**Background**

Demining teams search fields on foot with hand-held metal detectors. They want to send a machine over the ground first. What they need is a mine detection quadcopter: a battery-powered drone with four rotors that carries metal detection over the soil, photographs the ground and sends its finds live to the deminers. About 40 a year are needed.

**Goals**

- Search a total width of at least 0.55 m in each pass, with the detector's sensing windings held 100 to 300 mm above the soil.
- Hover for 0.28 h on 22.2 V lithium packs, drawing about 540 W.
- Give full thrust of at least 1.6 times the take-off weight.
- Swap packs in the field without tools. The teams' chargers have XT60 plugs.
- Replace a broken arm or sensing head without taking any electronics out of the body.

**Constraints**

- Take-off mass at most 5 kg.
- At most 1.4 m wide, 1.0 m long and 0.2 m high, with the propellers at any angle, to lie on the shelf of the team's van.
- No metal within 90 mm of the sensing windings, except the detector's own wiring and screen.
- Survive a 3 g landing on all feet.
- Two separate ways to cut the motors, one by hand and one by radio, neither relying on the flight controller.
- Work in dew and light spray, on grass and bare soil.

The maker is a small builder of unmanned aircraft. It can call on moulders, foundries, laminators, sheet-metal and machine shops, printing bureaus, coaters, board assemblers, coil winders, and dealers in bar, tube, sheet and model-aircraft parts.

# The design

## What the brief loads onto the frame

At 5 kg each rotor hovers at 5 × 9.81 / 4 = 12.3 N, and 1.6 times the weight asks for 19.6 N. I size the rotors for 22 N. A 3 g landing puts 5 × 9.81 × 3 / 4 = 37 N on each foot, so landing, not flight, is the arms' worst case. About 0.34 kg of detector at a boom's end gives 10 N at 3 g.

## Where the detector can go

| Question | Chosen | Alternative | Why it loses |
|---|---|---|---|
| Detector | Two 320 mm coils, one at each side | One 640 mm coil under the belly | Belly nuts are 32 mm up. Windings 90 mm below them in a 10 mm coil raise the craft by 68 mm, to 248 mm |
| | | One 320 mm coil ahead | Searches 320 mm, not 550, and pulls the nose down |
| Propeller | 16 inch | 12 inch | Ideal hover power goes with 1/diameter: a third more, beyond 540 W |
| Boom | Laminate tube, aluminium liner at the root | Aluminium throughout | Metal among the windings |
| | | Laminate alone | At 8 GPa, 10 × 394³ / (3 × 8,000 × 1,815) = 14 mm of sag |
| Plates, box | Phenolic laminate | Carbon sheet | Stiffer, but conducts: the power board stands 4 mm above one plate, and a strip antenna is stuck to the lid |
| Arms | 7075 tube | Carbon tube | Saves about 80 g in all, under 2%; its notched, pinched end could split |

The coil centres are 952 mm apart. Lanes 634 mm apart would just fill the strip between the coils, half from each side; lanes 380 mm apart fill it with overlap for steering errors.

The rotors stand in a square of 490 mm, which leaves 84 mm between the 406 mm discs. A disc overlaps a coil's edge by about 4 mm in plan, with the blade over 20 mm above it.

## Holding six tubes between two plates

Two 3 mm plates, 26 mm apart, are joined by twelve slit collars, two to each arm and boom. The spacing gives the frame its stiffness. One screw from below draws each collar shut, so a tube comes out with the deck left on. A pin in the inner collar enters a notch in the tube, which stops it and sets its angle.

An arm is a 16 mm tube with a 13 mm bore. Its section modulus is 227 mm³, so landing gives 37 × 222 / 227 = 36 MPa at the outer collar. At 22 N the tip rises 22 × 222³ / (3 × 71,700 × 1,815) = 0.6 mm.

The booms use the same tube size and collars. Each liner ends at 215 mm from the centre and the windings begin at 318 mm. Where the liner ends, the bare laminate sees 10 × 261 / 227 = 11.5 MPa.

Each coil stands above its boom, held by an M8 nylon bolt between rubber washers. A saddle with a tie on one side and a heel on the other keep it level.

## Rotor torque against motor torque

At 4.5 kg a rotor gives 11 N, which takes about 0.22 N m at 4,100 rpm. At 22 N that doubles to 0.44 N m at 5,800 rpm. A 400 rpm/V motor gives 0.024 N m per ampere: 0.3 N m rated at 13 A and, after losses, about 0.45 N m at the controller's 20 A limit. Full thrust is therefore for seconds only. The propeller sits on the bell without gearing, and the shaft runs in two 5 × 11 × 5 bearings, of which the lower one takes the thrust through a circlip.

Hover takes 4 × 94 W at the shafts. At 75% efficiency that is about 500 W, plus 38 W for electronics. Two 4.5 Ah packs hold 200 Wh, of which 0.28 h uses 151 Wh.

## Processes for 40 craft a year

| Pieces | Material | Process and what it asks |
|---|---|---|
| Centre plates, damped plates, box walls, lid | Phenolic laminate, 3 and 1.5 mm | Routed: flat outlines, round inner corners |
| Motor mounts, root and lower clamps | Aluminium 6061-T6 | Milled from flat bar, anodised |
| Arms | Aluminium 7075-T6 | Sawn, notched, drilled, anodised |
| Booms | Phenolic laminate tube | Sawn, notched |
| Boom liners, posts, latch block | Aluminium 6061-T6 | Sawn; posts and block tapped in a jig |
| Coil housings, boom ends, controller tubs, riser, status carrier, pack trays, lead grips | PA12 | Powder printed: no tooling for channels and hollows |
| End caps | PETG | Filament printed on the outer face |
| Coil covers, hub plates | ASA sheet | Laser-cut |
| Friction washers, pack pads, side pads | EPDM, fabric, foam | Laser-cut |
| Shield cans | Nickel silver | Laser-cut, bent |
| Boards | FR4 | Assembled, varnished |

Motors, propellers, controllers, packs, radios, lidars, camera, computer, satellite receiver, hinges and connectors are bought.

## Current, signals and the stop

At full throttle the packs give up to 82 A, or 41 A each, through 55 A leads and a 50 A fuse per pack. One pack alone can hover the craft (540 / 22.2 = 24 A) but can't give full thrust.

Two MOSFET switches in series are to feed the four controllers. The button on the lid is to open one and the control receiver the other, neither through the flight controller. The model still has a single switch for both, which would defeat both cuts if it failed closed. Such a failure doesn't show in flight, so each cut is tried before take-off.

The receiver takes its 5 V from the flight controller. Its switch must therefore conduct only while its output is high, so that a dead receiver cuts the motors, at the price of a fall if that supply fails in flight. In the model it still conducts while the output is low. If only the signal is lost, the output holds, so that the craft can still land itself.

Each switch is to be four 60 V MOSFETs side by side, of 2.4 mΩ each when hot. At 80 A the eight shed 8 × 20² × 0.0024 = 7.7 W, which warms the 15 g board by about 0.5 K a second, and full thrust lasts only seconds. In hover they shed about 0.6 W.

Arm leads run inside the tubes. Each coil cable is tied against the belly, wound round its boom and plugged into the tail wall.

## Building it and opening it again

1. Fit collars, height lidar, camera, power board and lead grips to the bottom plate.
2. Slide in the finished arms and booms and draw up their pinch screws.
3. Screw on the deck, with its boards and pack trays.
4. Add the upper detector board, computer, box walls and lid.
5. Tie the coil cables, strap in the packs and fit the propellers last.

To change an arm, unplug its power through a window in the bottom plate and its signal lead under the lid, then loosen two screws. For a boom, loosen two screws, unplug the coil and renew the cable ties. Packs need only the strap and their XT60 plugs.

## Against the brief

| Target | Verdict |
|---|---|
| Search width 0.55 m | Met: 2 × 315 = 630 mm over the windings |
| 100 to 300 mm above soil | To be tested: at 100 mm the feet are only 24 mm up, and a lean of 4° can put one on the ground. The search height is therefore set to 200 mm, with the feet 124 mm up; whether small mines still show there has to be tested |
| Hover 0.28 h at 540 W, 22.2 V | To be tested; the energy is there |
| Thrust 1.6 times weight | 1.8 at 5 kg by calculation; to be tested |
| 5 kg | About 4.5 kg estimated; to be weighed |
| 1.4 × 1.0 × 0.2 m | Met: 1.272 × 0.896 × 0.180 m |
| No metal within 90 mm | Met: 103 mm, at the liner |
| 3 g landing | Arm and boom stresses are low; printed feet to be tested |
| Two motor cuts | Missed: in the model button and radio share one switch, which a dead receiver can't open, and the button can't be worked from outside the turning blades. Nor can the XT60s stand in for it: they lie too near the rear blades to be pulled while these turn |
| Packs without tools, XT60 | Met |
| Arm or sensing head replaced, body's electronics left in | Met: an arm comes out with its motor and controller, a coil with its boom |
| Dew and spray | To be tested: the made boards and the speed controllers are varnished, but box and motors are open, and the bought computer is bare: it must be varnished too |
| Live pictures and finds | To be tested |
| 40 a year | Met: no piece needs a mould |

Of these weak spots the first is answered by the lane spacing, if that passes its test. The second and third stay open; the last must be cured:

- Between lanes 634 mm apart the coil housings would overlap by only 2 to 4 mm and the windings not at all, so steering errors would leave slivers unsearched. Lanes are therefore set 380 mm apart: the windings overlap by over 120 mm, and a flight covers 40% less ground. That serves if the craft keeps within 60 mm of each lane, which has to be tested in wind.
- A boom still sags an estimated 7 mm under 10 N and rings at about 10 Hz, which may disturb readings after sharp turns. Either a pause after each turn or a stiffer boom has to be worked out before release.
- On rough ground the feet touch before the coils do, and could set off a mine. Your teams have yet to say how high the bumps in their fields are, against the 124 mm under the feet; higher ones need a greater search height or shorter feet.
- The hand stop lies between the rotors and must be reached from above, so the radio cut comes first. It must be made workable from outside the blades. An arm ahead of the nose could carry the button 480 mm from the craft's centre, which is 136 mm clear of the discs. How to hold that arm stiffly beside the camera, lidar and strap, and where its lead runs, has to be worked out.

This way to work the hand stop, the second switch and the receiver's reversed output are not yet in the model that follows, and no craft should go to your teams without all three. The lane spacing and search height change no part, but must be tested before the first search.

design.py (build123d, millimetres) builds the pieces and their assembly, and ends with product, the parts list, where each made piece names the folder of its shop programs. Its other words: bodies: what moves as one, the first standing still; joins: how the copies of a body hold; joints: a tree, each at 0 in the pose drawn; after: joints that move first; holds_by: the pair that keeps a setting, or hand, or load; stops: copies that meet at the end of a range; cables: drawn only; order: each copy with the way it comes from, and how far; show: about six seconds of the product at work; comes_out: pulls right out; slings: cloth or cord fast to two bodies; in_place: wound, tied or threaded where it sits; yearly: how many are made in a year; spec: the ratings, loads, sizes and flows of such a product; drives: what moves each axis; tools: tool points with their payload; balances: it walks, flies, swims or balances. Part 1 of 3:

FILE: design.py
"""Mine detection quadcopter: four rotors in an X, and a search coil on a boom at each side. The nose points to +y."""

import math

from build123d import *


# Holes for screws
M2_CLEAR, M25_CLEAR, M3_CLEAR, M8_CLEAR = 2.4, 2.9, 3.4, 8.4
PILOT = 2.4  # for 2.9 thread-forming screws

# Airframe
ROTOR_XY = 245
ARM_ANGLE = 42
TUBE_Z = 54  # arms and booms above the floor
TUBE_D, TUBE_BORE = 16, 13
PLATE_W, PLATE_L, PLATE_T, PLATE_R = 182, 222, 3, 4
CLAMP_W, CLAMP_T, CLAMP_PITCH, CLAMP_SPLIT, CLAMP_R = 30, 8, 23, 0.6, 1.5
LOWER_H, UPPER_H = 15, 11  # from the tube's axis to each plate
ROOT_R, ROOT_PLAY, ROOT_LEAD_IN, ROOT_TAP, SLIT_W, SLIT_Z = 1, 0.05, 0.5, 7, 2, -3
DOWEL_D, DOWEL_L, DOWEL_HOLE = 3, 8, 3.2  # spring pin ISO 8752, pressed flush with its clamp's back
DOWEL_PROUD = DOWEL_L - LOWER_H + TUBE_D / 2  # it ends short of the tube's bore
FLOOR_Z = TUBE_Z - LOWER_H
BELLY_Z = FLOOR_Z - PLATE_T
DECK_Z = TUBE_Z + UPPER_H + PLATE_T

# Along an arm, measured outward from its rotor
ARM_FROM, ARM_TO = -276, -39
ROOT_CLAMPS, MOUNT_CLAMPS = (-270, -226), (-64, -46)
ARM_DOWELS = (ROOT_CLAMPS[0], MOUNT_CLAMPS[0])
PLUG_WINDOW_AT, PLUG_WINDOW = -291, (24, 16)
PLATE_CORNER = -220
MOUNT_FROM, MOUNT_TO, MOUNT_W, MOUNT_TOP, MOUNT_R = -68, 29, 34, 14, 3
BAY_FROM, BAY_W, BAY_TOP, BAY_R = -38, 30, 11, 4
WAIST_AT, WAIST_W, WAIST_DEPTH = -55, 9, 3
LEAD_SLOT_AT, LEAD_SLOT = -29.5, (7, 13)
GROMMET_WALL, GROMMET_LIP = 0.8, 1.2
SHAFT_RELIEF = 10
TUB_FROM, TUB_FLOOR, TUB_WALL, TUB_VENTS, TUB_VENT_PITCH = -41.6, 2, 1.6, 6, 8
FOOT_TOP_D, FOOT_D, FOOT_DRAIN, PAD_D, PAD_H = 28, 22, 2.5, 20, 3
CAP_T, CAP_PLUG, CAP_SCREW_AT, CAP_SCREW_PITCH, CAP_GROOVE = 6, 8, 25, 18, 1.2
ESC_SIZE, ESC_Z = (40, 22, 7), -10

# Motor, size 3515, from its seat upward
MOTOR_PCD = 25  # four M3
BELL_D, BELL_BORE, BELL_FROM, BELL_SHOULDER, BELL_TOP, BELL_SLOTS = 42, 39.6, 7, 25.5, 33, 20
CORE_D, CORE_FROM, CORE_H, TEETH, MAGNETS, AIR_GAP = 35, 8.5, 15, 12, 14, 0.3
STEM_D, STEM_TOP = 14, 25
SHAFT_D, BEARING_D, BEARING_W, RACE_D, BEARING_Z = 5, 11, 5, 6.9, (2, 20)  # 685 bearings
STUD_D, STUD_TOP = 6, 53
PEG_D, PEG_H, PEG_PITCH = 3, 3, 12

# Propeller, 16 x 5.5 inch; its rows: radius, chord, shift toward the leading edge, rise, thickness, blade angle
HUB_L, HUB_W, HUB_H, PROP_WASHER_D, PROP_WASHER_T = 36, 23, 7, 16, 2
BLADE = [(13, 20, 0, 3.5, 5.5, 0), (25, 22, 0, 5, 5, 16), (38, 31, 1, 7.5, 4.2, 27), (54, 39, 2, 8.5, 3.6, 26), (80, 38, 2, 8.5, 3.2, 21),
         (110, 33, 1, 8, 2.7, 17), (145, 27, 0, 7.5, 2.1, 13), (175, 21, 0, 7.5, 1.6, 10), (194, 17, 0, 8.5, 1.3, 8), (203, 9, 0, 9.5, 0.9, 7)]

# Booms and search coils
COIL_X, COIL_Z = 476, TUBE_Z + 30
BOOM_FROM, BOOM_TO, BOOM_CLAMPS = 32, 390, (38, 78)
BOOM_DOWEL, BOOM_KEY, KEY_W = BOOM_CLAMPS[0], 378, 3.1
LINER_D, LINER_WALL, LINER_TO = 12.7, 1.6, 215  # tube 1/2 x 1/16 inch, which ends over 100 short of the windings
SLEEVE_FROM, SLEEVE_D, GLUE_GAP = 320, 20, 0.25
EYE_D, EYE_W, EAR_T, BOLT_D, BOLT_L = 22, 16, 5, 8, 40
WASHER_T, WASHER_GAP = 2, 1.7  # the rubber is squeezed 15%
SADDLE_X, SADDLE_L = 350, 10
HEEL = (22, 31)  # beyond the bolt
COIL_L, COIL_W, COIL_H, COIL_END_R, RIM_W = 320, 240, 10, 100, 10
BAR_Y, BAR_SLOT_END, COIL_HUB_L, COIL_HUB_W = 15, 137, 66, 54
BRIDGE_X, BRIDGE_Y, BRIDGE_W, SPOKE_END, SPOKE_W = 30, 50, 14, (57, 108), 8
WINDOW_R, HORN_R = 3, 9
COVER_T = 1
CHANNEL_W, CHANNEL_FLOOR, WINDING_W, WINDING_H, WINDING_R = 6.6, 1.8, 5, 3, 10
JUNCTION_L, BOOT_SEAT_D, COIL_CABLE_D = 52, 6.4, 4.5
TAPE_W, TAPE_T, TAPE_TAB = 10, 0.2, 5
TIE_X, TIE_W, TIE_T = (125, 225, 300), 4, 1
BELLY_RUN_FROM, BELLY_RUN_ANGLE, BELLY_RUN_L = (6, -PLATE_L / 2 - 16), 40, 120  # a coil cable's way under the bottom plate
BELLY_RUN_Z = BELLY_Z - COIL_CABLE_D / 2
BELLY_TIES_AT, TIE_HOLE, TIE_HOLE_PITCH = (40, 98), 5, 9

# Box and lid
BOX_W, BOX_L, BOX_H, PANEL_T = 94, 220, 74, 1.5
WALL_H = BOX_H - PANEL_T
LID_Z = DECK_Z + BOX_H
POST, POST_H, POST_TAP = 8, 72, 8
POST_X, POST_Y = BOX_W / 2 - PANEL_T - POST / 2, BOX_L / 2 - PANEL_T - POST / 2
END_SCREWS_Z, SIDE_SCREWS_Z = (16, 64), (24, 56)
LATCH_L, LATCH_PITCH = 22, 13
TAB_Y, TAB_L, TAB_PLAY = 38, 12, 0.1
VENT_W, VENT_L, VENT_PITCH, VENT_FIRST = 3, 18, 24, -84
LID_VENTS = {-36.5: (0, 1, 2, 3, 4, 6), -28.5: (0, 1, 2, 3, 4), -20.5: (0, 2), -12.5: (0, 1), -4.5: (0,),
             4.5: (0,), 12.5: (0, 1), 20.5: (0, 2), 28.5: (0, 1, 2, 3, 4), 36.5: (0,)}  # column: its rows
LID_HOLES, LID_HOLES_Y = (73, 58), 59
WALL_VENTS = [(x, z) for z in (61, 54.5) for x in (-24, 0, 24)] + [(-33.5, 48), (33.5, 48), (-33.5, 41.5), (33.5, 41.5)]
SOCKET_X, SOCKET_Z, SOCKET_HOLE = 16, 41, 12.2  # GX12 panel socket, M12 x 1
BARREL_END, BOOT_FROM, BOOT_END = 26, 22, 37  # the coil plug, from the wall
HINGE_Y, HINGE_L, HINGE_PITCH, LEAF_T, KNUCKLE_R, LEAF_REACH, LEAF_HOLE = 58, 24, 16, 0.8, 1.8, 12.5, 9
HINGE_X, HINGE_Z = BOX_W / 2 + KNUCKLE_R, LID_Z + KNUCKLE_R
LID_OPEN = 105  # where the stay is taut
LID_SCREW_OUT = 17 * 360  # the turns that lift its M3 x 8 clear of the lid
STAY_W, STAY_T, STAY_END, STAY_Z, STAY_SAG, STAY_FOLD = 8, 0.8, 5, -7.5, 14, (-7, 10)  # 110 from hole to hole
RISER_Y, RISER_FOOT_D, RISER_TOP_D, RISER_H, RISER_WALL, RISER_ROOF, RISER_PITCH = 55, 63, 60, 25, 2, 2.5, 34
NOSE_W, NOSE_REACH = 20, 35
ANTENNA_H, ANTENNA_PITCH, ANTENNA_LEAD_Y, LID_LEAD_HOLE = 13, 20, -22, 8
STATUS_SIZE, STATUS_Y, STATUS_HOLES, CARRIER_H = (28, 48), -32, [(0, 20), (-8, -20)], 3
STATUS_PLUG, STATUS_LAMPS, STATUS_LEAD_Y = (6.5, -6), (7, 16), -102
RTK_Y, RTK_PITCH, RTK_SIZE, RTK_STAND = -28, (42, 76), (50, 84, 12), 5
STRIP_AT, STRIP_SIZE, STRIP_LEAD = (35.5, -12), (10, 64, 1.6), (32.5, 26)

# Packs
PACK_W, PACK_L, PACK_H, PACK_R, PACK_X, PACK_SEAM = 33, 160, 60, 3, 66.5, 65
TRAY_FLOOR, TRAY_LIP, TRAY_H, TRAY_PLAY, TRAY_LUG, TRAY_SCREW = 2, 1.6, 9, 0.8, (8, 16, 6), (-14.5, 86)
PACK_PAD_T, PACK_PAD_L, PACK_PAD_Y = 1, 34, 33.5  # hook and loop tape, between the deck screws
SIDE_PAD, SIDE_PAD_Z = (100, 30, 4.5), 36  # the strap squeezes it by a third
PACK_Z = DECK_Z + TRAY_FLOOR + 2 * PACK_PAD_T
STRAP_W, STRAP_T, STRAP_TOP = 20, 1.2, [(22, 28), (47, 40), (80, 53), (90, 53)]
XT60_W, XT60_T, XT60_PITCH = 15.6, 8.2, 7.2  # XT60 plug
PACK_LEAD_D = 4.5  # 12 AWG silicone wire
GRIP_Y, GRIP_SIZE, GRIP_PAIR_X, GRIP_SCREWS_X, GRIP_SQUEEZE = -103, (58, 8, 4), 16, (7, 25), 0.5

# Inside
BOARD_T, STACK_PITCH, STACK_SPACER = 1.6, 30.5, 4
POWER_SIZE, POWER_CORNER, POWER_PITCH, POWER_Z = (58, 100), -304, (50, 48), FLOOR_Z + STACK_SPACER
XT30_AT, XT30_W, XT30_T, XT30_PITCH = -312, 10.2, 5.2, 5  # XT30 plug
PACK_PADS_X, PACK_PADS_Y = (4.5, 13.5), -21.5  # plus, minus
POWER_FEED, POWER_STOP = (0, 18.5), (16, 18.5)
REGULATOR_SIZE, REGULATOR_Y, REGULATOR_Z = (42, 68), 66, DECK_Z + STACK_SPACER
REGULATOR_PLUGS = {"feed": (0, -28), "detector 1": (-14, -28), "detector 2": (14, -28), "pilot": (-17, 0), "computer": (17, 0)}
DETECTOR_SIZE, DETECTOR_Y, DETECTOR_PITCH, DETECTOR_POSTS = (64, 56), -70, (56, 48), (6, 22)
DETECTOR_Z = (DECK_Z + DETECTOR_POSTS[0], DECK_Z + sum(DETECTOR_POSTS) + BOARD_T)
DETECTOR_PLUGS = {"coil": (SOCKET_X, -19), "supply": (-14, 23), "data": (0, 23), "sync": (14, 23)}
PLUG_H, SYNC_PLUG_H = 7.5, 5.6  # a JST plug in its socket, and the sync lead's smaller JST ZH
CAN_SIZE, CAN_T, CAN_R, CAN_RELIEF, CAN_AT = (34, 30, 7), 0.5, 0.5, 1.5, (-12, -2)
CAN_FOOT, CAN_LIFT = 4, 0.5
DAMPER_NECK, DAMPER_GAP = 5.5, 10
PILOT_Y, PILOT_SIZE, PILOT_PLATE, PILOT_DAMPERS = -12, (38, 46, 14), (60, 48), (48, 36)
PILOT_Z = DECK_Z + DAMPER_GAP + PANEL_T
COMPUTER_Y, COMPUTER_PITCH, COMPUTER_POST, COMPUTER_T = 66, (49, 58), 30, 1.4  # Raspberry Pi hole pattern
COMPUTER_Z = DECK_Z + COMPUTER_POST
CAMERA_Y, CAMERA_PLATE, CAMERA_DAMPERS, CAMERA_PITCH, LENS_D, LENS_WINDOW = 79, (54, 38), (42, 26), (21, 12.5), 12, 22
CAMERA_Z = FLOOR_Z + DAMPER_GAP + PANEL_T
RIBBON_Y, RIBBON_SLOT = 102, (18, 3)
LIDAR_SIZE, LIDAR_PITCH, LIDAR_LEAD_HOLE, HEIGHT_LIDAR_Y, NOSE_LIDAR_Z = (35, 18, 12), 28, 7, -78, 61
LIDAR_EYE_D, LIDAR_EYE_PITCH, LIDAR_WINDOW = 9, 11, (22, 12)
WHIP_X, WHIP_Z, SMA_D, SMA_PITCH, WHIP_HOLE = 28, 44, 6.35, 25.4 / 36, 6.5  # SMA bulkhead, 1/4-36
BUTTON_AT, BUTTON_D, BUTTON_HOLE, BUTTON_DEPTH = (12, 98), 12, 12.2, 22  # on the lid, ahead of the antenna
SIGNAL_WAY, LIDAR_WAY_Y = (37, 26), -39


def grid(x_pitch, y_pitch, x=0, y=0):
    """The four corners of a hole pattern about x, y."""
    return [(x + i * x_pitch / 2, y + j * y_pitch / 2) for i, j in CORNERS]


def flat(place):
    """x and y of a place."""
    return place.position.X, place.position.Y


SIDES = (-1, 1)
CORNERS = [(-1, -1), (1, -1), (1, 1), (-1, 1)]
ROTORS = ["near left rotor", "near right rotor", "far right rotor", "far left rotor"]
BLADE_ANGLES = [-21, 37, -25, 38]
SPIN = [1, -1, 1, -1]  # anticlockwise from above is positive
UP = (Align.CENTER, Align.CENTER, Align.MIN)
DOWN = (Align.CENTER, Align.CENTER, Align.MAX)
FLIP = Rot(180, 0, 0)

ARMS = [Pos(i * ROTOR_XY, j * ROTOR_XY, TUBE_Z) * Rot(0, 0, a) for (i, j), a in zip(CORNERS, (180 + ARM_ANGLE, -ARM_ANGLE, ARM_ANGLE, 180 - ARM_ANGLE))]
BOOMS = [Pos(0, 0, TUBE_Z) * Rot(0, 0, a) for a in (180, 0)]
BELLY_RUNS = [Pos(s * BELLY_RUN_FROM[0], BELLY_RUN_FROM[1], BELLY_RUN_Z) * Rot(0, 0, a) for s, a in zip(SIDES, (180 - BELLY_RUN_ANGLE, BELLY_RUN_ANGLE))]
BELLY_TIES = [run * Pos(u, 0, 0) for run in BELLY_RUNS for u in BELLY_TIES_AT]
TIE_HOLES = [flat(tie * Pos(0, s * TIE_HOLE_PITCH / 2, 0)) for tie in BELLY_TIES for s in SIDES]
FRAME_CLAMPS = [arm * Pos(u, 0, 0) for arm in ARMS for u in ROOT_CLAMPS] + [boom * Pos(x, 0, 0) for boom in BOOMS for x in BOOM_CLAMPS]
CLAMP_HOLES = [flat(clamp * Pos(0, s * CLAMP_PITCH / 2, 0)) for clamp in FRAME_CLAMPS for s in SIDES]
ARM_NOTCHES, BOOM_NOTCHES = [(ARM_DOWELS[0], ARM_FROM)], [(BOOM_DOWEL, BOOM_FROM), (BOOM_KEY, BOOM_TO)]
MOTOR_HOLES = grid(MOTOR_PCD / math.sqrt(2), MOTOR_PCD / math.sqrt(2))
CAP_HOLES = [(CAP_SCREW_AT, s * CAP_SCREW_PITCH / 2) for s in SIDES]
POST_HOLES = grid(2 * POST_X, 2 * POST_Y)
TRAY_HOLES = grid(2 * (PACK_X + TRAY_SCREW[0]), 2 * TRAY_SCREW[1])
POWER_HOLES = grid(*POWER_PITCH)
REGULATOR_HOLES = grid(STACK_PITCH, STACK_PITCH, 0, REGULATOR_Y)
DETECTOR_HOLES = grid(*DETECTOR_PITCH, 0, DETECTOR_Y)
COMPUTER_HOLES = grid(*COMPUTER_PITCH, 0, COMPUTER_Y)
RISER_HOLES = grid(RISER_PITCH, RISER_PITCH, 0, RISER_Y)
RTK_HOLES = grid(*RTK_PITCH, 0, RTK_Y)
GRIP_HOLES = [(s * x, GRIP_Y) for s in SIDES for x in GRIP_SCREWS_X]
HEIGHT_LIDAR_HOLES = [(0, HEIGHT_LIDAR_Y + s * LIDAR_PITCH / 2) for s in SIDES]
STAY_X, STAY_Y = RISER_HOLES[2]
DECK_WAYS = [Pos(x, y) for x, y in grid(2 * SIGNAL_WAY[0], 2 * SIGNAL_WAY[1])] + [Pos(x, y) * Rot(0, 0, 90) for x, y in (POWER_FEED, POWER_STOP, (0, LIDAR_WAY_Y))]
LID_WAYS = [(0, RISER_Y + ANTENNA_LEAD_Y), (0, STATUS_LEAD_Y)]
HINGE_HOLES_Y = [i * HINGE_Y + j * HINGE_PITCH / 2 for i in SIDES for j in SIDES]


# ---------------------------------------------------------------- Sketches that several pieces share

def half_section(*points):
    """An outline of radii and heights, to be turned about z."""
    with BuildSketch(Plane.XZ) as section:
        with BuildLine():
            Polyline(*points, close=True)
        make_face()
    return section.sketch


def octagon(width, length, corner, radius):
    """A rectangle whose corners are cut square to the arms, at that place along them."""
    x, y = flat(ARMS[2] * Pos(corner, 0, 0))
    slope = math.tan(math.radians(ARM_ANGLE))
    side, end = (width / 2, y - (width / 2 - x) / slope), (x - (length / 2 - y) * slope, length / 2)
    with BuildSketch() as outline:
        Polygon(*[(i * a, j * b) for i, j in CORNERS for a, b in (side, end)[::i * j]], align=None)
        fillet(outline.vertices(), radius)
    return outline.sketch


def drill(points, d):
    """Holes along z through the piece in hand."""
    with Locations(*points):
        Hole(d / 2)


# ---------------------------------------------------------------- Centre frame

def make_bottom_plate():
    with BuildPart() as plate:
        with BuildSketch():
            add(octagon(PLATE_W, PLATE_L, PLATE_CORNER, PLATE_R))
            with Locations(*[arm * Pos(PLUG_WINDOW_AT, 0, -TUBE_Z) for arm in ARMS]):  # for the fingers, to each arm's plug
                SlotOverall(*PLUG_WINDOW, rotation=90, mode=Mode.SUBTRACT)
            with Locations((0, HEIGHT_LIDAR_Y)):  # lidar and camera stand on the plate and look through it
                SlotOverall(*LIDAR_WINDOW, rotation=90, mode=Mode.SUBTRACT)
        extrude(amount=PLATE_T)
        drill([(0, CAMERA_Y)], LENS_WINDOW)
        drill(CLAMP_HOLES + POWER_HOLES + GRIP_HOLES, M3_CLEAR)
        drill(grid(*CAMERA_DAMPERS, 0, CAMERA_Y), DAMPER_NECK)
        drill(HEIGHT_LIDAR_HOLES, M2_CLEAR)
        drill(TIE_HOLES, TIE_HOLE)
    return plate.part


def make_top_plate():
    with BuildPart() as plate:
        with BuildSketch():
            add(octagon(PLATE_W, PLATE_L, PLATE_CORNER, PLATE_R))
            with Locations(*DECK_WAYS):
                SlotOverall(*LEAD_SLOT[::-1], rotation=90, mode=Mode.SUBTRACT)
            with Locations((0, RIBBON_Y)):
                SlotOverall(*RIBBON_SLOT, mode=Mode.SUBTRACT)
            with Locations(*grid(BOX_W - 2 * (PANEL_T + TAB_PLAY) + VENT_W, 2 * TAB_Y)):  # the side walls' tabs bear on their inner flanks
                SlotOverall(VENT_L, VENT_W, rotation=90, mode=Mode.SUBTRACT)
        extrude(amount=PLATE_T)
        drill(CLAMP_HOLES + POST_HOLES + TRAY_HOLES + REGULATOR_HOLES + DETECTOR_HOLES, M3_CLEAR)
        drill(COMPUTER_HOLES, M25_CLEAR)
        drill(grid(*PILOT_DAMPERS, 0, PILOT_Y), DAMPER_NECK)
    return plate.part


def make_lower_clamp():
    with BuildPart() as clamp:
        with BuildSketch(Plane.XY.offset(-LOWER_H)):
            RectangleRounded(CLAMP_T, CLAMP_W, CLAMP_R)
        extrude(amount=LOWER_H - CLAMP_SPLIT / 2)
        Cylinder(TUBE_D / 2, CLAMP_T, rotation=(0, 90, 0), mode=Mode.SUBTRACT)
        drill([(0, s * CLAMP_PITCH / 2) for s in SIDES], 3)  # tapped M3
        drill([(0, 0)], DOWEL_D)
    return clamp.part


def make_root_clamp():  # a slit collar between the plates, drawn shut from below
    slit, solid = CLAMP_PITCH / 2, -CLAMP_PITCH / 2
    with BuildPart() as clamp:
        with BuildSketch(Plane.YZ):
            with Locations((0, -LOWER_H)):
                RectangleRounded(CLAMP_W, LOWER_H + UPPER_H, ROOT_R, align=(Align.CENTER, Align.MIN))
            Circle((TUBE_D + ROOT_PLAY) / 2, mode=Mode.SUBTRACT)
        extrude(amount=CLAMP_T / 2, both=True)
        chamfer([e for e in clamp.edges().filter_by(GeomType.CIRCLE) if e.radius > TUBE_D / 2], ROOT_LEAD_IN)
        with Locations((0, slit, SLIT_Z)):
            Box(CLAMP_T, CLAMP_W / 2, SLIT_W, mode=Mode.SUBTRACT)
        for y, d, low, high in ((solid, 3, -LOWER_H, ROOT_TAP - LOWER_H), (solid, 3, UPPER_H - ROOT_TAP, UPPER_H), (slit, 3, SLIT_Z, UPPER_H),  # tapped M3
                                (slit, M3_CLEAR, -LOWER_H, SLIT_Z), (0, DOWEL_D, -LOWER_H, 0)):
            with Locations((0, y, low)):
                Cylinder(d / 2, high - low, align=UP, mode=Mode.SUBTRACT)
    return clamp.part


def tube(start, end, notches, holes=()):
    """Notches run from a place to one end, in the underside: the tube slides onto a pin or key, which stops and clocks it."""
    with BuildPart() as piece:
        with BuildSketch(Plane.YZ.offset(start)):
            Circle(TUBE_D / 2)
            Circle(TUBE_BORE / 2, mode=Mode.SUBTRACT)
        extrude(amount=end - start)
        with BuildSketch():
            for x, mouth in notches:
                SlotCenterPoint((mouth, 0), (x, 0), DOWEL_HOLE)
            for x in holes:
                with Locations((x, 0)):
                    Circle(DOWEL_HOLE / 2)
        extrude(amount=-TUBE_D, mode=Mode.SUBTRACT)
    return piece.part


def make_arm():
    return tube(ARM_FROM, ARM_TO, ARM_NOTCHES, ARM_DOWELS[1:])


def make_boom():
    return tube(BOOM_FROM, BOOM_TO, BOOM_NOTCHES)


def make_boom_liner():  # bonded into the boom's root, where it is bent most and clamped: 10 N lowers the coil 7 mm
    with BuildPart() as liner:
        with BuildSketch(Plane.YZ.offset(BOOM_FROM)):
            Circle(LINER_D / 2)
            Circle(LINER_D / 2 - LINER_WALL, mode=Mode.SUBTRACT)
        extrude(amount=LINER_TO - BOOM_FROM)
    return liner.part


# ---------------------------------------------------------------- Motor mounts

def mount_plan():
    with BuildSketch() as plan:
        with Locations((MOUNT_FROM, 0)):
            Rectangle(MOUNT_TO - MOUNT_FROM, MOUNT_W, align=(Align.MIN, Align.CENTER))
        fillet(plan.vertices().group_by(Axis.X)[0], MOUNT_R)
    return plan.sketch


def make_motor_mount():
    with BuildPart() as mount:
        with BuildSketch(Plane.XY.offset(CLAMP_SPLIT / 2)):
            add(mount_plan())
        extrude(amount=MOUNT_TOP - CLAMP_SPLIT / 2)
        with BuildSketch():  # bay for the speed controller, open at the outer end
            with Locations((BAY_FROM, 0)):
                RectangleRounded(MOUNT_TO - MOUNT_FROM, BAY_W, BAY_R, align=(Align.MIN, Align.CENTER))
        extrude(amount=BAY_TOP, mode=Mode.SUBTRACT)
        with BuildSketch(Plane.YZ.offset(MOUNT_FROM)):
            Circle(TUBE_D / 2)
        extrude(amount=BAY_FROM - MOUNT_FROM, mode=Mode.SUBTRACT)
        with Locations((WAIST_AT, 0, MOUNT_TOP)):
            Box(WAIST_W, MOUNT_W, WAIST_DEPTH, align=DOWN, mode=Mode.SUBTRACT)
        with BuildSketch():
            with Locations((LEAD_SLOT_AT, 0)):
                SlotOverall(*LEAD_SLOT[::-1], rotation=90)
        extrude(amount=MOUNT_TOP, mode=Mode.SUBTRACT)
        drill([(u, s * CLAMP_PITCH / 2) for u in MOUNT_CLAMPS for s in SIDES] + MOTOR_HOLES + CAP_HOLES, M3_CLEAR)
        drill([(0, 0)], SHAFT_RELIEF)
    return mount.part


def make_controller_tub():  # with the foot
    under = -LOWER_H - TUB_FLOOR
    sole = PAD_H - TUBE_Z
    with BuildPart() as tub:
        with BuildSketch(Plane.XY.offset(under)):  # floor, with a tongue under the clamp
            with Locations((MOUNT_CLAMPS[1] - CLAMP_T / 2, 0)):
                RectangleRounded(2 * CLAMP_T, CLAMP_W, CLAMP_R, align=(Align.MIN, Align.CENTER))
        extrude(amount=TUB_FLOOR)
        with Locations((TUB_FROM, 0, under)):
            Box(MOUNT_TO - TUB_FROM, MOUNT_W, -under, align=(Align.MIN, Align.CENTER, Align.MIN))
        with Locations((TUB_FROM + TUB_WALL, 0, -LOWER_H)):
            Box(MOUNT_TO - TUB_FROM, MOUNT_W - 2 * TUB_WALL, LOWER_H, align=(Align.MIN, Align.CENTER, Align.MIN), mode=Mode.SUBTRACT)
        with Locations((TUB_FROM, 0, 0)):
            Cylinder(TUBE_D / 2 + 0.4, 4 * TUB_WALL, rotation=(0, 90, 0), mode=Mode.SUBTRACT)
        with BuildSketch(Plane.XZ):  # cooling slots
            with Locations((-TUB_VENT_PITCH, -LOWER_H / 2)):
                with GridLocations(TUB_VENT_PITCH, 1, TUB_VENTS, 1):
                    SlotOverall(8, VENT_W, rotation=90)
        extrude(amount=MOUNT_W, both=True, mode=Mode.SUBTRACT)
        with Locations(*[(s * (ESC_SIZE[0] / 2 - 4), 0, -LOWER_H) for s in SIDES]):  # seats of the controller
            Box(6, ESC_SIZE[1], LOWER_H + ESC_Z, align=UP)
        revolve(half_section((0, sole), (FOOT_D / 2, sole), (FOOT_TOP_D / 2, under), (0, under)), Axis.Z)
        revolve(half_section((0, sole + 3), (FOOT_D / 2 - 1.5, sole + 3), (FOOT_TOP_D / 2 - 2, -LOWER_H), (0, -LOWER_H)), Axis.Z, mode=Mode.SUBTRACT)
        with Locations((0, 0, sole + 3 + FOOT_DRAIN / 2 - 0.2)):  # lets rain out of the foot
            Cylinder(FOOT_DRAIN / 2, FOOT_TOP_D, rotation=(0, 90, 0), mode=Mode.SUBTRACT)
        drill([(MOUNT_CLAMPS[1], s * CLAMP_PITCH / 2) for s in SIDES] + CAP_HOLES, M3_CLEAR)
    return tub.part


def make_lead_grommet():
    width, length = LEAD_SLOT
    with BuildPart() as grommet:
        for grow, start, end in ((GROMMET_LIP, -GROMMET_WALL, 0), (0, 0, PLATE_T), (GROMMET_LIP, PLATE_T, PLATE_T + GROMMET_WALL)):
            with BuildSketch(Plane.XY.offset(start)):
                SlotOverall(length + 2 * grow, width + 2 * grow, rotation=90)
                SlotOverall(length - 2 * GROMMET_WALL, width - 2 * GROMMET_WALL, rotation=90, mode=Mode.SUBTRACT)
            extrude(amount=end - start)
    return grommet.part


def make_lid_grommet():
    r, top = LID_LEAD_HOLE / 2, PANEL_T + GROMMET_WALL
    with BuildPart() as grommet:
        revolve(half_section((r - GROMMET_WALL, -GROMMET_WALL), (r + GROMMET_LIP, -GROMMET_WALL), (r + GROMMET_LIP, 0), (r, 0), (r, PANEL_T), (r + GROMMET_LIP, PANEL_T),
                             (r + GROMMET_LIP, top), (r - GROMMET_WALL, top)), Axis.Z)
    return grommet.part


def make_end_cap():
    height = MOUNT_TOP + LOWER_H + TUB_FLOOR
    with BuildPart() as cap:
        with BuildSketch(Plane.YZ.offset(MOUNT_TO)):
            with Locations((0, MOUNT_TOP - height / 2)):
                RectangleRounded(MOUNT_W, height, 1.5)
        extrude(amount=CAP_T)
        chamfer(cap.faces().sort_by(Axis.X)[-1].edges(), 1)
        with BuildSketch():  # groove round its middle
            with Locations((MOUNT_TO, 0)):
                Rectangle(2 * CAP_T + CAP_GROOVE, MOUNT_W + CAP_GROOVE)
                Rectangle(2 * CAP_T - CAP_GROOVE, MOUNT_W - CAP_GROOVE, mode=Mode.SUBTRACT)
        extrude(amount=CAP_GROOVE, mode=Mode.SUBTRACT)
        with BuildSketch(Plane.YZ.offset(MOUNT_TO)):  # plug between mount and tub
            with Locations((0, (BAY_TOP - LOWER_H) / 2)):
                RectangleRounded(BAY_W - 0.6, BAY_TOP + LOWER_H, 1.5)
                RectangleRounded(10, BAY_TOP + LOWER_H - 6, 2, mode=Mode.SUBTRACT)
        extrude(amount=-CAP_PLUG)
        chamfer(cap.faces().sort_by(Axis.X)[0].outer_wire().edges(), 0.6)
        drill(CAP_HOLES, PILOT)
    return cap.part


def make_speed_controller():
    with BuildPart() as esc:
        Box(*ESC_SIZE, align=UP)
        fillet(esc.edges().filter_by(Axis.X), 1.5)
    return esc.part


# ---------------------------------------------------------------- Motor and propeller

def make_motor_base():
    flange = 5
    with BuildPart() as base:
        revolve(half_section((BEARING_D / 2, 0), (MOUNT_W / 2, 0), (BELL_D / 2 - 0.5, 3.5), (BELL_D / 2 - 0.5, 6.4), (BELL_BORE / 2 - 1, 6.4), (BELL_BORE / 2 - 1, flange),
                             (STEM_D / 2 + 1, flange), (STEM_D / 2 + 1, CORE_FROM), (STEM_D / 2, CORE_FROM), (STEM_D / 2, STEM_TOP), (BEARING_D / 2, STEM_TOP),
                             (BEARING_D / 2, BEARING_Z[1]), (4.7, BEARING_Z[1]), (4.7, BEARING_Z[0] + BEARING_W), (BEARING_D / 2, BEARING_Z[0] + BEARING_W)), Axis.Z)
        with Locations((-BELL_D / 2 + 2, 0, 1.5)):  # outlet of the three leads
            Box(6, 9, 4.4, align=UP)
        drill(MOTOR_HOLES, 3)  # tapped M3
        drill([(13, 0), (0, 13), (0, -13)], 6)
    return base.part


def make_stator_core():
    with BuildPart() as core:
        with BuildSketch(Plane.XY.offset(CORE_FROM)):
            Circle(CORE_D / 2)
            Circle(CORE_D / 2 - 1, mode=Mode.SUBTRACT)
            with PolarLocations(CORE_D / 2, TEETH, 180 / TEETH):
                Rectangle(4, 2, mode=Mode.SUBTRACT)
            with PolarLocations(12.5, TEETH):
                Rectangle(9, 2.2)
            Circle(9)
            Circle(STEM_D / 2, mode=Mode.SUBTRACT)
        extrude(amount=CORE_H)
    return core.part


def make_stator_winding():
    turn = 2
    with BuildPart() as winding:
        with BuildSketch(Plane.XY.offset(CORE_FROM - turn)):
            with PolarLocations(12.7, TEETH):
                Trapezoid(7.4, 6.6, 78, rotation=90)
        extrude(amount=CORE_H + 2 * turn)
        with BuildSketch(Plane.XY.offset(CORE_FROM)):
            with PolarLocations(12.5, TEETH):
                Rectangle(9, 2.2)
        extrude(amount=CORE_H, mode=Mode.SUBTRACT)
        revolve(half_section((10, CORE_FROM - turn - 0.5), (12, CORE_FROM - turn - 0.5), (12, CORE_FROM - 1), (10, CORE_FROM - 1)), Axis.Z)  # links between the coils
    return winding.part


def make_motor_bell():
    seam = BELL_SHOULDER - 1.5  # between the flux ring and its cap
    with BuildPart() as bell:
        revolve(half_section((BELL_BORE / 2, BELL_FROM), (BELL_D / 2, BELL_FROM), (BELL_D / 2, seam - 0.3), (BELL_D / 2 - 0.3, seam), (BELL_D / 2, seam + 0.3),
                             (BELL_D / 2, BELL_SHOULDER), (11, BELL_TOP - 1), (10, BELL_TOP), (STUD_D / 2, BELL_TOP),
                             (STUD_D / 2, STEM_TOP + 1), (5.5, STEM_TOP + 1), (5.5, BELL_TOP - 3), (11, BELL_TOP - 3), (BELL_BORE / 2, BELL_SHOULDER - 1)), Axis.Z)
        with BuildSketch(Plane.XY.offset(BELL_SHOULDER - 0.5)):  # slanted cooling slots
            with PolarLocations(15.5, BELL_SLOTS):
                SlotOverall(9.4, 2.2, rotation=32)
        extrude(amount=BELL_TOP - BELL_SHOULDER, mode=Mode.SUBTRACT)
        with Locations(*[(s * PEG_PITCH / 2, 0, BELL_TOP) for s in SIDES]):
            Cylinder(PEG_D / 2, PEG_H, align=UP)
    return bell.part


def make_magnet_ring():
    with BuildPart() as magnets:
        with BuildSketch(Plane.XY.offset(CORE_FROM)):
            Circle(BELL_BORE / 2)
            Circle(CORE_D / 2 + AIR_GAP, mode=Mode.SUBTRACT)
            with PolarLocations(CORE_D / 2 + AIR_GAP, MAGNETS):
                Rectangle(3, 1.4, mode=Mode.SUBTRACT)
        extrude(amount=CORE_H)
    return magnets.part


def make_motor_shaft():
    groove = BEARING_Z[0] - 0.75
    with BuildPart() as shaft:
        revolve(half_section((0, 0.2), (SHAFT_D / 2, 0.2), (SHAFT_D / 2, groove), (2, groove), (2, BEARING_Z[0]), (SHAFT_D / 2, BEARING_Z[0]), (SHAFT_D / 2, STEM_TOP),
                             (STUD_D / 2, STEM_TOP), (STUD_D / 2, STUD_TOP - 0.6), (STUD_D / 2 - 0.6, STUD_TOP), (0, STUD_TOP)), Axis.Z)
    return shaft.part


def ring(bore, outside, height):
    with BuildPart() as piece:
        Cylinder(outside / 2, height, align=UP)
        Hole(bore / 2)
    return piece.part


def make_circlip():  # DIN 6799, for a groove of 4
    with BuildPart() as clip:
        with BuildSketch():
            Circle(4.5)
            Circle(2, mode=Mode.SUBTRACT)
            Rectangle(5, 3.3, align=(Align.MIN, Align.CENTER), mode=Mode.SUBTRACT)
        extrude(amount=0.7)
    return clip.part


def aerofoil(radius, chord, shift, rise, thickness, angle, hand):
    """A blade's section; the leading edge lies toward +y if hand is 1."""
    shape = [(0, 0.06), (0.25, 0.42), (0.5, 0.64), (0.72, 0.68), (0.92, 0.4), (1, 0), (0.92, -0.26), (0.72, -0.32), (0.5, -0.28), (0.25, -0.18), (0, -0.06)]
    points = [(hand * (a - 0.5) * chord, b * thickness) for a, b in shape]
    with BuildSketch(Plane.YZ.offset(radius) * Pos(hand * shift, rise) * Rot(0, 0, hand * angle)) as section:
        with BuildLine():
            Spline(*points)
            Line(points[-1], points[0])
        make_face()
    return section.sketch


def propeller(hand):
    with BuildPart() as prop:
        blade = loft([aerofoil(*row, hand) for row in BLADE])
        add(blade, rotation=(0, 0, 180))
        with BuildSketch():
            RectangleRounded(HUB_L, HUB_W, 4)
        extrude(amount=HUB_H)
        drill([(0, 0)], STUD_D + 0.1)
        with Locations(*[(s * PEG_PITCH / 2, 0, 0) for s in SIDES]):
            Cylinder(PEG_D / 2 + 0.05, PEG_H + 1, align=UP, mode=Mode.SUBTRACT)
    return prop.part


def make_propeller_washer():
    with BuildPart() as washer:
        Cylinder(PROP_WASHER_D / 2, PROP_WASHER_T, align=UP)
        chamfer(washer.edges().sort_by(Axis.Z)[-1], 1)
        Hole(STUD_D / 2 + 0.1)
    return washer.part


def make_anticlockwise_propeller():
    return propeller(1)


def make_clockwise_propeller():
    return propeller(-1)


# ---------------------------------------------------------------- Search coils: z = 0 is the top, the boom comes from -x

def oval(inset):
    """The coil's outline of four arcs, that far inside its edge."""
    a, b = COIL_L / 2, COIL_W / 2
    side_r = ((a - COIL_END_R) ** 2 + b ** 2 - COIL_END_R ** 2) / (2 * (b - COIL_END_R))
    turn = math.degrees(math.atan2(side_r - b, a - COIL_END_R))
    with BuildSketch() as outline:
        with BuildLine():
            for s, start in ((1, 0), (-1, 180)):
                CenterArc((s * (a - COIL_END_R), 0), COIL_END_R - inset, start - turn, 2 * turn)
                CenterArc((0, s * (b - side_r)), side_r - inset, start + turn, 180 - 2 * turn)
        make_face()
    return outline.sketch


def sharp_corners(sketch):
    """The vertices at which an outline kinks."""
    def kinks(v):
        a, b = (e.tangent_at(0 if (e @ 0 - Vector(v)).length < 0.01 else 1) for e in sketch.edges() if min((e @ t - Vector(v)).length for t in (0, 1)) < 0.01)
        return abs(a.dot(b)) < 0.999
    return [v for v in sketch.vertices() if kinks(v)]


def coil_plan():
    """Rim, twin bars, hub, two bridges and four spokes."""
    with BuildSketch() as windows:
        add(oval(RIM_W))
        Rectangle(COIL_L, 2 * BAR_Y + RIM_W, mode=Mode.SUBTRACT)
        fillet([v for v in windows.vertices() if abs(v.Y) < BAR_Y + RIM_W], HORN_R)
        Rectangle(COIL_HUB_L, COIL_HUB_W, mode=Mode.SUBTRACT)
        with GridLocations(1, 2 * BRIDGE_Y, 1, 2):
            Rectangle(2 * BRIDGE_X, BRIDGE_W, mode=Mode.SUBTRACT)
        with GridLocations(COIL_HUB_L - SPOKE_W, 1, 2, 1):
            Rectangle(SPOKE_W, 2 * BRIDGE_Y, mode=Mode.SUBTRACT)
        for i, j in CORNERS:
            root, end = Vector(i * (COIL_HUB_L - SPOKE_W) / 2, j * BRIDGE_Y), Vector(i * SPOKE_END[0], j * SPOKE_END[1])
            SlotCenterPoint((root + end) / 2, end, SPOKE_W, mode=Mode.SUBTRACT)
        fillet([v for v in sharp_corners(windows.sketch_local) if abs(abs(v.X) - COIL_HUB_L / 2) > 0.6 or abs(v.Y) < COIL_HUB_W / 2], WINDOW_R)
    with BuildSketch() as plan:
        add(oval(0))
        add(windows.sketch, mode=Mode.SUBTRACT)
        with GridLocations(BAR_SLOT_END + COIL_HUB_L / 2, 1, 2, 1):
            RectangleRounded(BAR_SLOT_END - COIL_HUB_L / 2, 2 * BAR_Y - RIM_W, WINDOW_R + 2, mode=Mode.SUBTRACT)
    return plan.sketch


def d_loop(width):
    """The way of one winding: half the rim, and back along the bar beyond the middle."""
    with BuildSketch() as loop:
        for grow, mode in ((width / 2, Mode.ADD), (-width / 2, Mode.SUBTRACT)):
            with BuildSketch(mode=mode) as d:
                add(oval(RIM_W / 2 - grow))
                with Locations((0, -BAR_Y - grow)):
                    Rectangle(COIL_L, COIL_W, align=(Align.CENTER, Align.MAX), mode=Mode.SUBTRACT)
                fillet(d.vertices().group_by(Axis.Y)[0], WINDING_R + grow)
    return loop.sketch


def channels():
    with BuildSketch() as both:
        add(d_loop(CHANNEL_W))
        add(d_loop(CHANNEL_W), rotation=180)
    return both.sketch


def make_screen_tape():  # stuck to the junction's floor and end, and turned out under the cover: it joins both coats of graphite to the drain wire
    floor, end, top = CHANNEL_FLOOR - COIL_H, JUNCTION_L / 2, -COVER_T
    with BuildPart() as tape:
        with BuildSketch(Plane.XZ):
            Polygon((end - 2 * TAPE_TAB, floor), (end, floor), (end, top - TAPE_T), (end + TAPE_TAB, top - TAPE_T), (end + TAPE_TAB, top),
                    (end - TAPE_T, top), (end - TAPE_T, floor + TAPE_T), (end - 2 * TAPE_TAB, floor + TAPE_T), align=None)
        extrude(amount=TAPE_W / 2, both=True)
    return tape.part


def make_coil_housing():
    floor, axis = CHANNEL_FLOOR - COIL_H, TUBE_Z - COIL_Z
    with BuildPart() as housing:
        extrude(coil_plan().moved(Pos(0, 0, -COIL_H)), COIL_H - COVER_T, dir=(0, 0, 1))
        extrude(channels().moved(Pos(0, 0, floor)), COIL_H, dir=(0, 0, 1), mode=Mode.SUBTRACT)
        with Locations((0, 0, floor)):  # junction of cable and windings
            Box(JUNCTION_L, 2 * BAR_Y, COIL_H, align=UP, mode=Mode.SUBTRACT)
        add(make_screen_tape(), mode=Mode.SUBTRACT)
        with Locations((-COIL_HUB_L / 2, 0, -(COIL_H + COVER_T) / 2)):
            Cylinder(BOOT_SEAT_D / 2, COIL_HUB_L - JUNCTION_L, rotation=(0, 90, 0), mode=Mode.SUBTRACT)
        with BuildSketch(*[Plane.XZ.offset(s * (EYE_W / 2 + WASHER_GAP + EAR_T / 2)) for s in SIDES]):  # ears
            with BuildLine():
                Polyline((-EYE_D / 2, axis), (-EYE_D, -COIL_H), (EYE_D, -COIL_H), (EYE_D / 2, axis))
                RadiusArc((EYE_D / 2, axis), (-EYE_D / 2, axis), EYE_D / 2)
            make_face()
            with Locations((0, axis)):
                Circle(M8_CLEAR / 2, mode=Mode.SUBTRACT)
        extrude(amount=EAR_T / 2, both=True)
    return housing.part


def make_winding():
    with BuildPart() as winding:
        extrude(d_loop(WINDING_W), WINDING_H, dir=(0, 0, 1))
    return winding.part


def make_potting():
    floor = CHANNEL_FLOOR - COIL_H
    with BuildPart() as resin:
        extrude(channels().moved(Pos(0, 0, floor)), -floor - COVER_T, dir=(0, 0, 1))
        with Locations(*WINDINGS):
            add(make_winding(), mode=Mode.SUBTRACT)
        with Locations((0, 0, floor)):  # seals the junction and anchors the cable
            Box(JUNCTION_L, 2 * BAR_Y - WINDING_W - 1, -floor - COVER_T, align=UP)
        add(make_screen_tape(), mode=Mode.SUBTRACT)
    return resin.part


def make_coil_cover():
    with BuildPart() as cover:
        with BuildSketch():
            add(coil_plan())
            RectangleRounded(JUNCTION_L, 2 * BAR_Y - RIM_W, WINDOW_R, mode=Mode.SUBTRACT)
        extrude(amount=COVER_T)
    return cover.part


def make_hub_plate():
    with BuildPart() as plate:
        with BuildSketch():
            RectangleRounded(COIL_HUB_L - 1, COIL_HUB_W - 1, WINDOW_R)
        extrude(amount=COVER_T)
    return plate.part


def make_boom_end():
    bars = COIL_Z - COIL_H - TUBE_Z
    neck = COIL_X - 2 * EYE_D
    with BuildPart() as end:
        with BuildSketch(Plane.YZ.offset(SLEEVE_FROM)):
            Circle(SLEEVE_D / 2)
        extrude(amount=COIL_X - SLEEVE_FROM)
        with BuildSketch(Plane.XZ):
            with Locations((COIL_X, 0)):
                Circle(EYE_D / 2)
                # Heel under the coil's hub: with the saddle it keeps the coil from tilting either way, so the bolt is no axis
                Polygon((0, 0), (EYE_D / 3, -EYE_D / 3), (HEEL[1], bars - 4), (HEEL[1], bars), (HEEL[0], bars), (0, EYE_D / 2), align=None)
        extrude(amount=EYE_W / 2, both=True)
        with BuildSketch():  # cheeks for the rubber washers
            Polygon((neck, SLEEVE_D / 2 + 1), (COIL_X - EYE_D - 4, EYE_W / 2), (COIL_X + EYE_D, EYE_W / 2), (COIL_X + EYE_D, SLEEVE_D / 2 + 1), align=None)
            mirror(about=Plane.XZ)
        extrude(amount=EYE_D, both=True, mode=Mode.SUBTRACT)
        with BuildSketch(Plane.YZ.offset(SADDLE_X)):  # saddle under the coil's bars
            Polygon((-7, 0), (7, 0), (BAR_Y + RIM_W / 2, bars - 2), (BAR_Y + RIM_W / 2, bars), (-BAR_Y - RIM_W / 2, bars), (-BAR_Y - RIM_W / 2, bars - 2), align=None)
        extrude(amount=SADDLE_L / 2, both=True)
        for bore, reach in ((TUBE_D + 2 * GLUE_GAP, BOOM_TO), (TUBE_BORE, neck + 10)):
            with BuildSketch(Plane.YZ.offset(SLEEVE_FROM)):
                Circle(bore / 2)
            extrude(amount=reach - SLEEVE_FROM, mode=Mode.SUBTRACT)
        chamfer(end.faces().sort_by(Axis.X)[0].inner_wires()[0].edges(), 0.5)
        with BuildSketch(Plane.XY.offset(-TUBE_D / 2 - 1)):  # key for the boom's notch, with a pointed nose
            Polygon((BOOM_KEY, -KEY_W / 4), (BOOM_KEY + 3, -KEY_W / 2), (BOOM_TO, -KEY_W / 2), (BOOM_TO, KEY_W / 2), (BOOM_KEY + 3, KEY_W / 2), (BOOM_KEY, KEY_W / 4), align=None)
        extrude(amount=(TUBE_D - TUBE_BORE) / 2 + 1)
        with Locations((neck, 0, 0)):  # drain
            Cylinder(2.5, SLEEVE_D, align=DOWN, mode=Mode.SUBTRACT)
        with Locations((COIL_X, 0, 0)):
            Cylinder(M8_CLEAR / 2, SLEEVE_D, rotation=(90, 0, 0), mode=Mode.SUBTRACT)
    return end.part


def make_friction_washer():
    return ring(M8_CLEAR, EYE_D - 2, WASHER_T)


def make_coil_boot():
    with BuildPart() as boot:
        bore, seat = COIL_CABLE_D / 2, BOOT_SEAT_D / 2 - 0.05  # stretched over the cable
        revolve(half_section((bore, -6), (seat, -6), (seat, 0), (4.4, 0), (3.2, 18), (bore, 18)), Axis.Z)
    return boot.part


def band(circles, head_at):
    """A cable tie drawn tight round circles of y, z and radius, with its head at the y and z given."""
    with BuildPart() as tie:
        with BuildSketch(Plane.YZ):
            for grow, mode in ((TIE_T, Mode.ADD), (0, Mode.SUBTRACT)):
                with BuildSketch(mode=mode):
                    for y, z, r in circles:
                        with Locations((y, z)):
                            Circle(r + grow)
                    for (y0, z0, r0), (y1, z1, r1) in zip(circles, circles[1:] + circles[:1]):
                        way = math.atan2(z1 - z0, y1 - y0) - math.acos((r0 - r1) / math.hypot(y1 - y0, z1 - z0))
                        out = Vector(math.cos(way), math.sin(way))
                        Polygon(Vector(y0, z0) + out * (r0 + grow), Vector(y1, z1) + out * (r1 + grow), (y1, z1), (0, 0) if (y0 or z0) and (y1 or z1) else (y0, z0), (y0, z0), align=None)
        extrude(amount=TIE_W / 2, both=True)
        with Locations((0, *head_at)):
            Box(TIE_W + 2, 6, 4, align=UP)
    return tie.part


def make_cable_tie():
    rise = (TUBE_D + COIL_CABLE_D) / 2 + 0.2
    return band([(0, 0, TUBE_D / 2), (0, rise, COIL_CABLE_D / 2 + 0.2)], (0, -TUBE_D / 2 - 4.5))


def make_belly_tie():  # through two holes of the bottom plate, its head inside: it keeps the coil cable out of the grass and the rear rotor
    r, y = COIL_CABLE_D / 2, (TIE_HOLE_PITCH - math.sqrt(TIE_HOLE ** 2 - TIE_W ** 2)) / 2
    top = r + PLATE_T
    return band([(0, 0, r), (y, r, 0.05), (y, top, 0.05), (-y, top, 0.05), (-y, r, 0.05)], (0, top + 0.5))


def make_coil_tie():
    y, top = BAR_Y + RIM_W / 2, COIL_Z - TUBE_Z
    return band([(0, 0, SLEEVE_D / 2), (y, top - COIL_H - 2, 0.05), (y, top, 0.05), (-y, top, 0.05), (-y, top - COIL_H - 2, 0.05)], (0, top + 0.5))


# ---------------------------------------------------------------- Box: the walls lie flat, with y up from the deck

def make_tail_wall():
    with BuildPart() as wall:
        with BuildSketch():
            Rectangle(BOX_W, WALL_H, align=(Align.CENTER, Align.MIN))
            with Locations(*WALL_VENTS):
                SlotOverall(VENT_L, VENT_W, mode=Mode.SUBTRACT)
        extrude(amount=PANEL_T)
        drill([(s * POST_X, z) for s in SIDES for z in END_SCREWS_Z], M3_CLEAR)
        drill([(s * SOCKET_X, SOCKET_Z) for s in SIDES], SOCKET_HOLE)
    return wall.part


def make_nose_wall():
    with BuildPart() as wall:
        with BuildSketch():
            Rectangle(BOX_W, WALL_H, align=(Align.CENTER, Align.MIN))
            with Locations(*[(x, z) for x in (-VENT_PITCH, 0, VENT_PITCH) for z in (5, 33)]):
                SlotOverall(VENT_L, VENT_W, mode=Mode.SUBTRACT)
        extrude(amount=PANEL_T)
        drill([(s * POST_X, z) for s in SIDES for z in END_SCREWS_Z], M3_CLEAR)
        drill([(s * LIDAR_PITCH / 2, NOSE_LIDAR_Z) for s in SIDES], M2_CLEAR)
        drill([(0, NOSE_LIDAR_Z)], LIDAR_LEAD_HOLE)
        drill([(s * WHIP_X, WHIP_Z) for s in SIDES], WHIP_HOLE)
    return wall.part

def side_wall(holes, d):
    with BuildPart() as wall:
        with BuildSketch():
            Rectangle(BOX_L - 2 * PANEL_T, WALL_H, align=(Align.CENTER, Align.MIN))
            with GridLocations(2 * TAB_Y, 1, 2, 1):  # tabs in the deck take the strap's squeeze
                Rectangle(TAB_L, PLATE_T, align=(Align.CENTER, Align.MAX))
        extrude(amount=PANEL_T)
        drill([(s * POST_Y, z) for s in SIDES for z in SIDE_SCREWS_Z], M3_CLEAR)
        drill(holes, d)
    return wall.part


def make_hinge_wall():
    return side_wall([(y, HINGE_Z - LEAF_HOLE - DECK_Z) for y in HINGE_HOLES_Y], M2_CLEAR)


def make_latch_wall():
    return side_wall([(s * LATCH_PITCH / 2, WALL_H - POST / 2) for s in SIDES] + [(-STAY_Y, BOX_H + STAY_Z)], M3_CLEAR)


def make_corner_post():  # tapped M3
    with BuildPart() as post:
        Box(POST, POST, POST_H, align=UP)
        Cylinder(1.5, POST_TAP, align=UP, mode=Mode.SUBTRACT)
        with Locations(*[(0, 0, z) for z in END_SCREWS_Z]):
            Cylinder(1.5, POST, rotation=(90, 0, 0), mode=Mode.SUBTRACT)
        with Locations(*[(0, 0, z) for z in SIDE_SCREWS_Z]):
            Cylinder(1.5, POST, rotation=(0, 90, 0), mode=Mode.SUBTRACT)
    return post.part


def make_latch_block():  # tapped M3
    with BuildPart() as block:
        Box(POST, LATCH_L, POST)
        drill([(0, 0)], 3)
        with Locations(*[(0, s * LATCH_PITCH / 2, 0) for s in SIDES]):
            Cylinder(1.5, POST, rotation=(0, 90, 0), mode=Mode.SUBTRACT)
    return block.part


def make_lid():
    with BuildPart() as lid:
        with BuildSketch():
            Rectangle(BOX_W, BOX_L)
            with Locations(*[(x, VENT_FIRST + row * VENT_PITCH) for x, rows in LID_VENTS.items() for row in rows]):
                SlotOverall(VENT_L, VENT_W, rotation=90, mode=Mode.SUBTRACT)
        extrude(amount=PANEL_T)
        drill(RISER_HOLES + [(-POST_X, 0), STRIP_LEAD], M3_CLEAR)
        drill(RTK_HOLES + [(x, STATUS_Y + y) for x, y in STATUS_HOLES], M25_CLEAR)
        drill([(HINGE_X - LEAF_HOLE, y) for y in HINGE_HOLES_Y] + grid(*LID_HOLES, 0, LID_HOLES_Y), M2_CLEAR)
        drill(LID_WAYS, LID_LEAD_HOLE)
        drill([BUTTON_AT], BUTTON_HOLE)
    return lid.part


def make_lid_stay():  # webbing from the latch wall to a screw of the riser, folded under the shut lid; z = 0 is the lid's top
    wall, lid = PANEL_T + STAY_T / 2 - BOX_W / 2, -PANEL_T - STAY_T / 2
    (back, out), middle = STAY_FOLD, (lid - STAY_SAG) / 2
    with BuildPart() as stay:
        with BuildSketch(Plane.XZ):
            with BuildLine():
                FilletPolyline((wall, STAY_Z + STAY_END), (wall, -STAY_SAG), (out, -STAY_SAG), (out, middle), (back, middle), (back, lid), (STAY_X + STAY_END, lid), radius=2)
                offset(amount=STAY_T / 2, side=Side.BOTH)
            make_face()
        extrude(amount=STAY_W / 2, both=True)
        with Locations(Pos(wall, 0, STAY_Z) * Rot(0, 90, 0), Pos(STAY_X, 0, lid)):
            Cylinder(M3_CLEAR / 2, 2 * STAY_T, mode=Mode.SUBTRACT)
    return stay.part


def hinge_leaf(knuckles, pin):
    """A leaf along -x, under its knuckles on the y axis."""
    pitch = HINGE_L / 3
    with BuildPart() as leaf:
        with Locations((-LEAF_REACH, 0, -KNUCKLE_R)):
            Box(LEAF_REACH - KNUCKLE_R - 0.3, HINGE_L, LEAF_T, align=(Align.MIN, Align.CENTER, Align.MIN))
        with BuildSketch(*[Plane.XZ.offset(k * pitch) for k in knuckles]):
            Circle(KNUCKLE_R)
            with Locations((0, -KNUCKLE_R)):
                Rectangle(LEAF_HOLE / 2, LEAF_T, align=(Align.MAX, Align.MIN))
        extrude(amount=pitch / 2 - 0.05, both=True)
        Cylinder(0.8 if pin else 0.83, HINGE_L - 0.1, rotation=(90, 0, 0), mode=Mode.ADD if pin else Mode.SUBTRACT)
        drill([(-LEAF_HOLE, s * HINGE_PITCH / 2) for s in SIDES], M2_CLEAR)
    return leaf.part


def make_wall_leaf():
    return hinge_leaf((-1, 1), pin=True)


def make_lid_leaf():
    return hinge_leaf((0,), pin=False)


def drum_plan(d, inset=0):
    """A circle with a round nose for the antenna's lead."""
    with BuildSketch() as plan:
        Circle(d / 2 - inset)
        RectangleRounded(NOSE_W - 2 * inset, NOSE_REACH - inset, 6 - inset, align=(Align.CENTER, Align.MAX))
    return plan.sketch


def make_riser():
    with BuildPart() as riser:
        Cone(RISER_FOOT_D / 2, RISER_TOP_D / 2, RISER_H, align=UP)
        extrude(drum_plan(RISER_TOP_D - 2), RISER_H)
        extrude(drum_plan(RISER_TOP_D, RISER_WALL), RISER_H - RISER_ROOF, mode=Mode.SUBTRACT)
        with BuildSketch():  # screw bosses
            with PolarLocations(RISER_PITCH / math.sqrt(2), 4, 45):
                Circle(3.5)
                Rectangle(5.4, 7, align=(Align.MIN, Align.CENTER))
        extrude(amount=RISER_H - RISER_ROOF)
        with Locations(*grid(RISER_PITCH, RISER_PITCH)):
            Cylinder(PILOT / 2, 11, align=UP, mode=Mode.SUBTRACT)
        drill(grid(ANTENNA_PITCH, ANTENNA_PITCH), M25_CLEAR)
        drill([(0, ANTENNA_LEAD_Y)], LID_LEAD_HOLE)
    return riser.part


def make_satellite_antenna():
    r, crown = RISER_TOP_D / 2, (RISER_TOP_D / 2 - 5, ANTENNA_H - 1.2)
    with BuildPart() as antenna:
        with BuildSketch(Plane.XZ):  # light band, shoulder, bevel and a domed crown
            with BuildLine():
                Polyline((0, ANTENNA_H), (0, 0), (r - 0.6, 0), (r, 0.6), (r - 0.2, 3), (r - 0.8, 3.4), (r - 0.8, 4.6), (r - 0.4, 5), (r - 0.8, 8), (r - 2.6, 8.8), (r - 3, 10), crown)
                TangentArc((0, ANTENNA_H), crown, tangent=(1, 0))
            make_face()
        revolve(axis=Axis.Z)
        with BuildPart() as nose:
            with BuildSketch():
                with Locations((0, -NOSE_REACH)):
                    RectangleRounded(NOSE_W, NOSE_W, 6, align=(Align.CENTER, Align.MIN))
            extrude(amount=ANTENNA_H - 0.2)
            fillet(nose.faces().sort_by(Axis.Z)[-1].edges(), 1.2)
        with Locations(*grid(ANTENNA_PITCH, ANTENNA_PITCH)):
            Cylinder(1.25, 5, align=UP, mode=Mode.SUBTRACT)  # tapped M2.5
    return antenna.part


def make_status_carrier():
    with BuildPart() as carrier:
        with BuildSketch():
            RectangleRounded(STATUS_SIZE[0] + 1, STATUS_SIZE[1] + 1, 2)
            RectangleRounded(STATUS_SIZE[0] - 3, STATUS_SIZE[1] - 3, 1, mode=Mode.SUBTRACT)
            with Locations(*STATUS_HOLES):
                Circle(3.5)
        extrude(amount=CARRIER_H)
        drill(STATUS_HOLES, M25_CLEAR)
    return carrier.part


# ---------------------------------------------------------------- Packs

def make_pack():
    with BuildPart() as pack:
        with BuildSketch():
            RectangleRounded(PACK_W, PACK_L, PACK_R)
        extrude(amount=PACK_H)
        fillet(pack.faces().sort_by(Axis.Z)[-1].edges(), 2)
        with BuildSketch(*[Plane.XZ.offset(s * PACK_SEAM) for s in SIDES]):  # seams of the wrap's end caps
            Rectangle(2 * PACK_W, 2 * PACK_H, align=(Align.CENTER, Align.MIN))
            RectangleRounded(PACK_W - 0.8, 2 * PACK_H - 0.8, 1.6, mode=Mode.SUBTRACT)
        extrude(amount=0.4, both=True, mode=Mode.SUBTRACT)
    return pack.part


def make_pack_tray():
    grow = 2 * (TRAY_PLAY + TRAY_LIP)
    lugs = [(TRAY_SCREW[0], s * TRAY_SCREW[1]) for s in SIDES]
    with BuildPart() as tray:
        with BuildSketch():
            RectangleRounded(PACK_W + grow, PACK_L + grow, PACK_R + grow / 2)
        extrude(amount=TRAY_H)
        with BuildSketch():
            with Locations(*lugs):
                RectangleRounded(*TRAY_LUG[:2], 2)
        extrude(amount=TRAY_LUG[2])
        with BuildSketch(Plane.XY.offset(TRAY_FLOOR)):
            RectangleRounded(PACK_W + 2 * TRAY_PLAY, PACK_L + 2 * TRAY_PLAY, PACK_R)
        extrude(amount=TRAY_H, mode=Mode.SUBTRACT)
        drill([(x - PACK_X, y) for x, y in CLAMP_HOLES if x > BOX_W / 2 and abs(y) < PACK_L / 2], 6.6)  # room for the deck screws' heads
        drill(lugs, M3_CLEAR)
    return tray.part
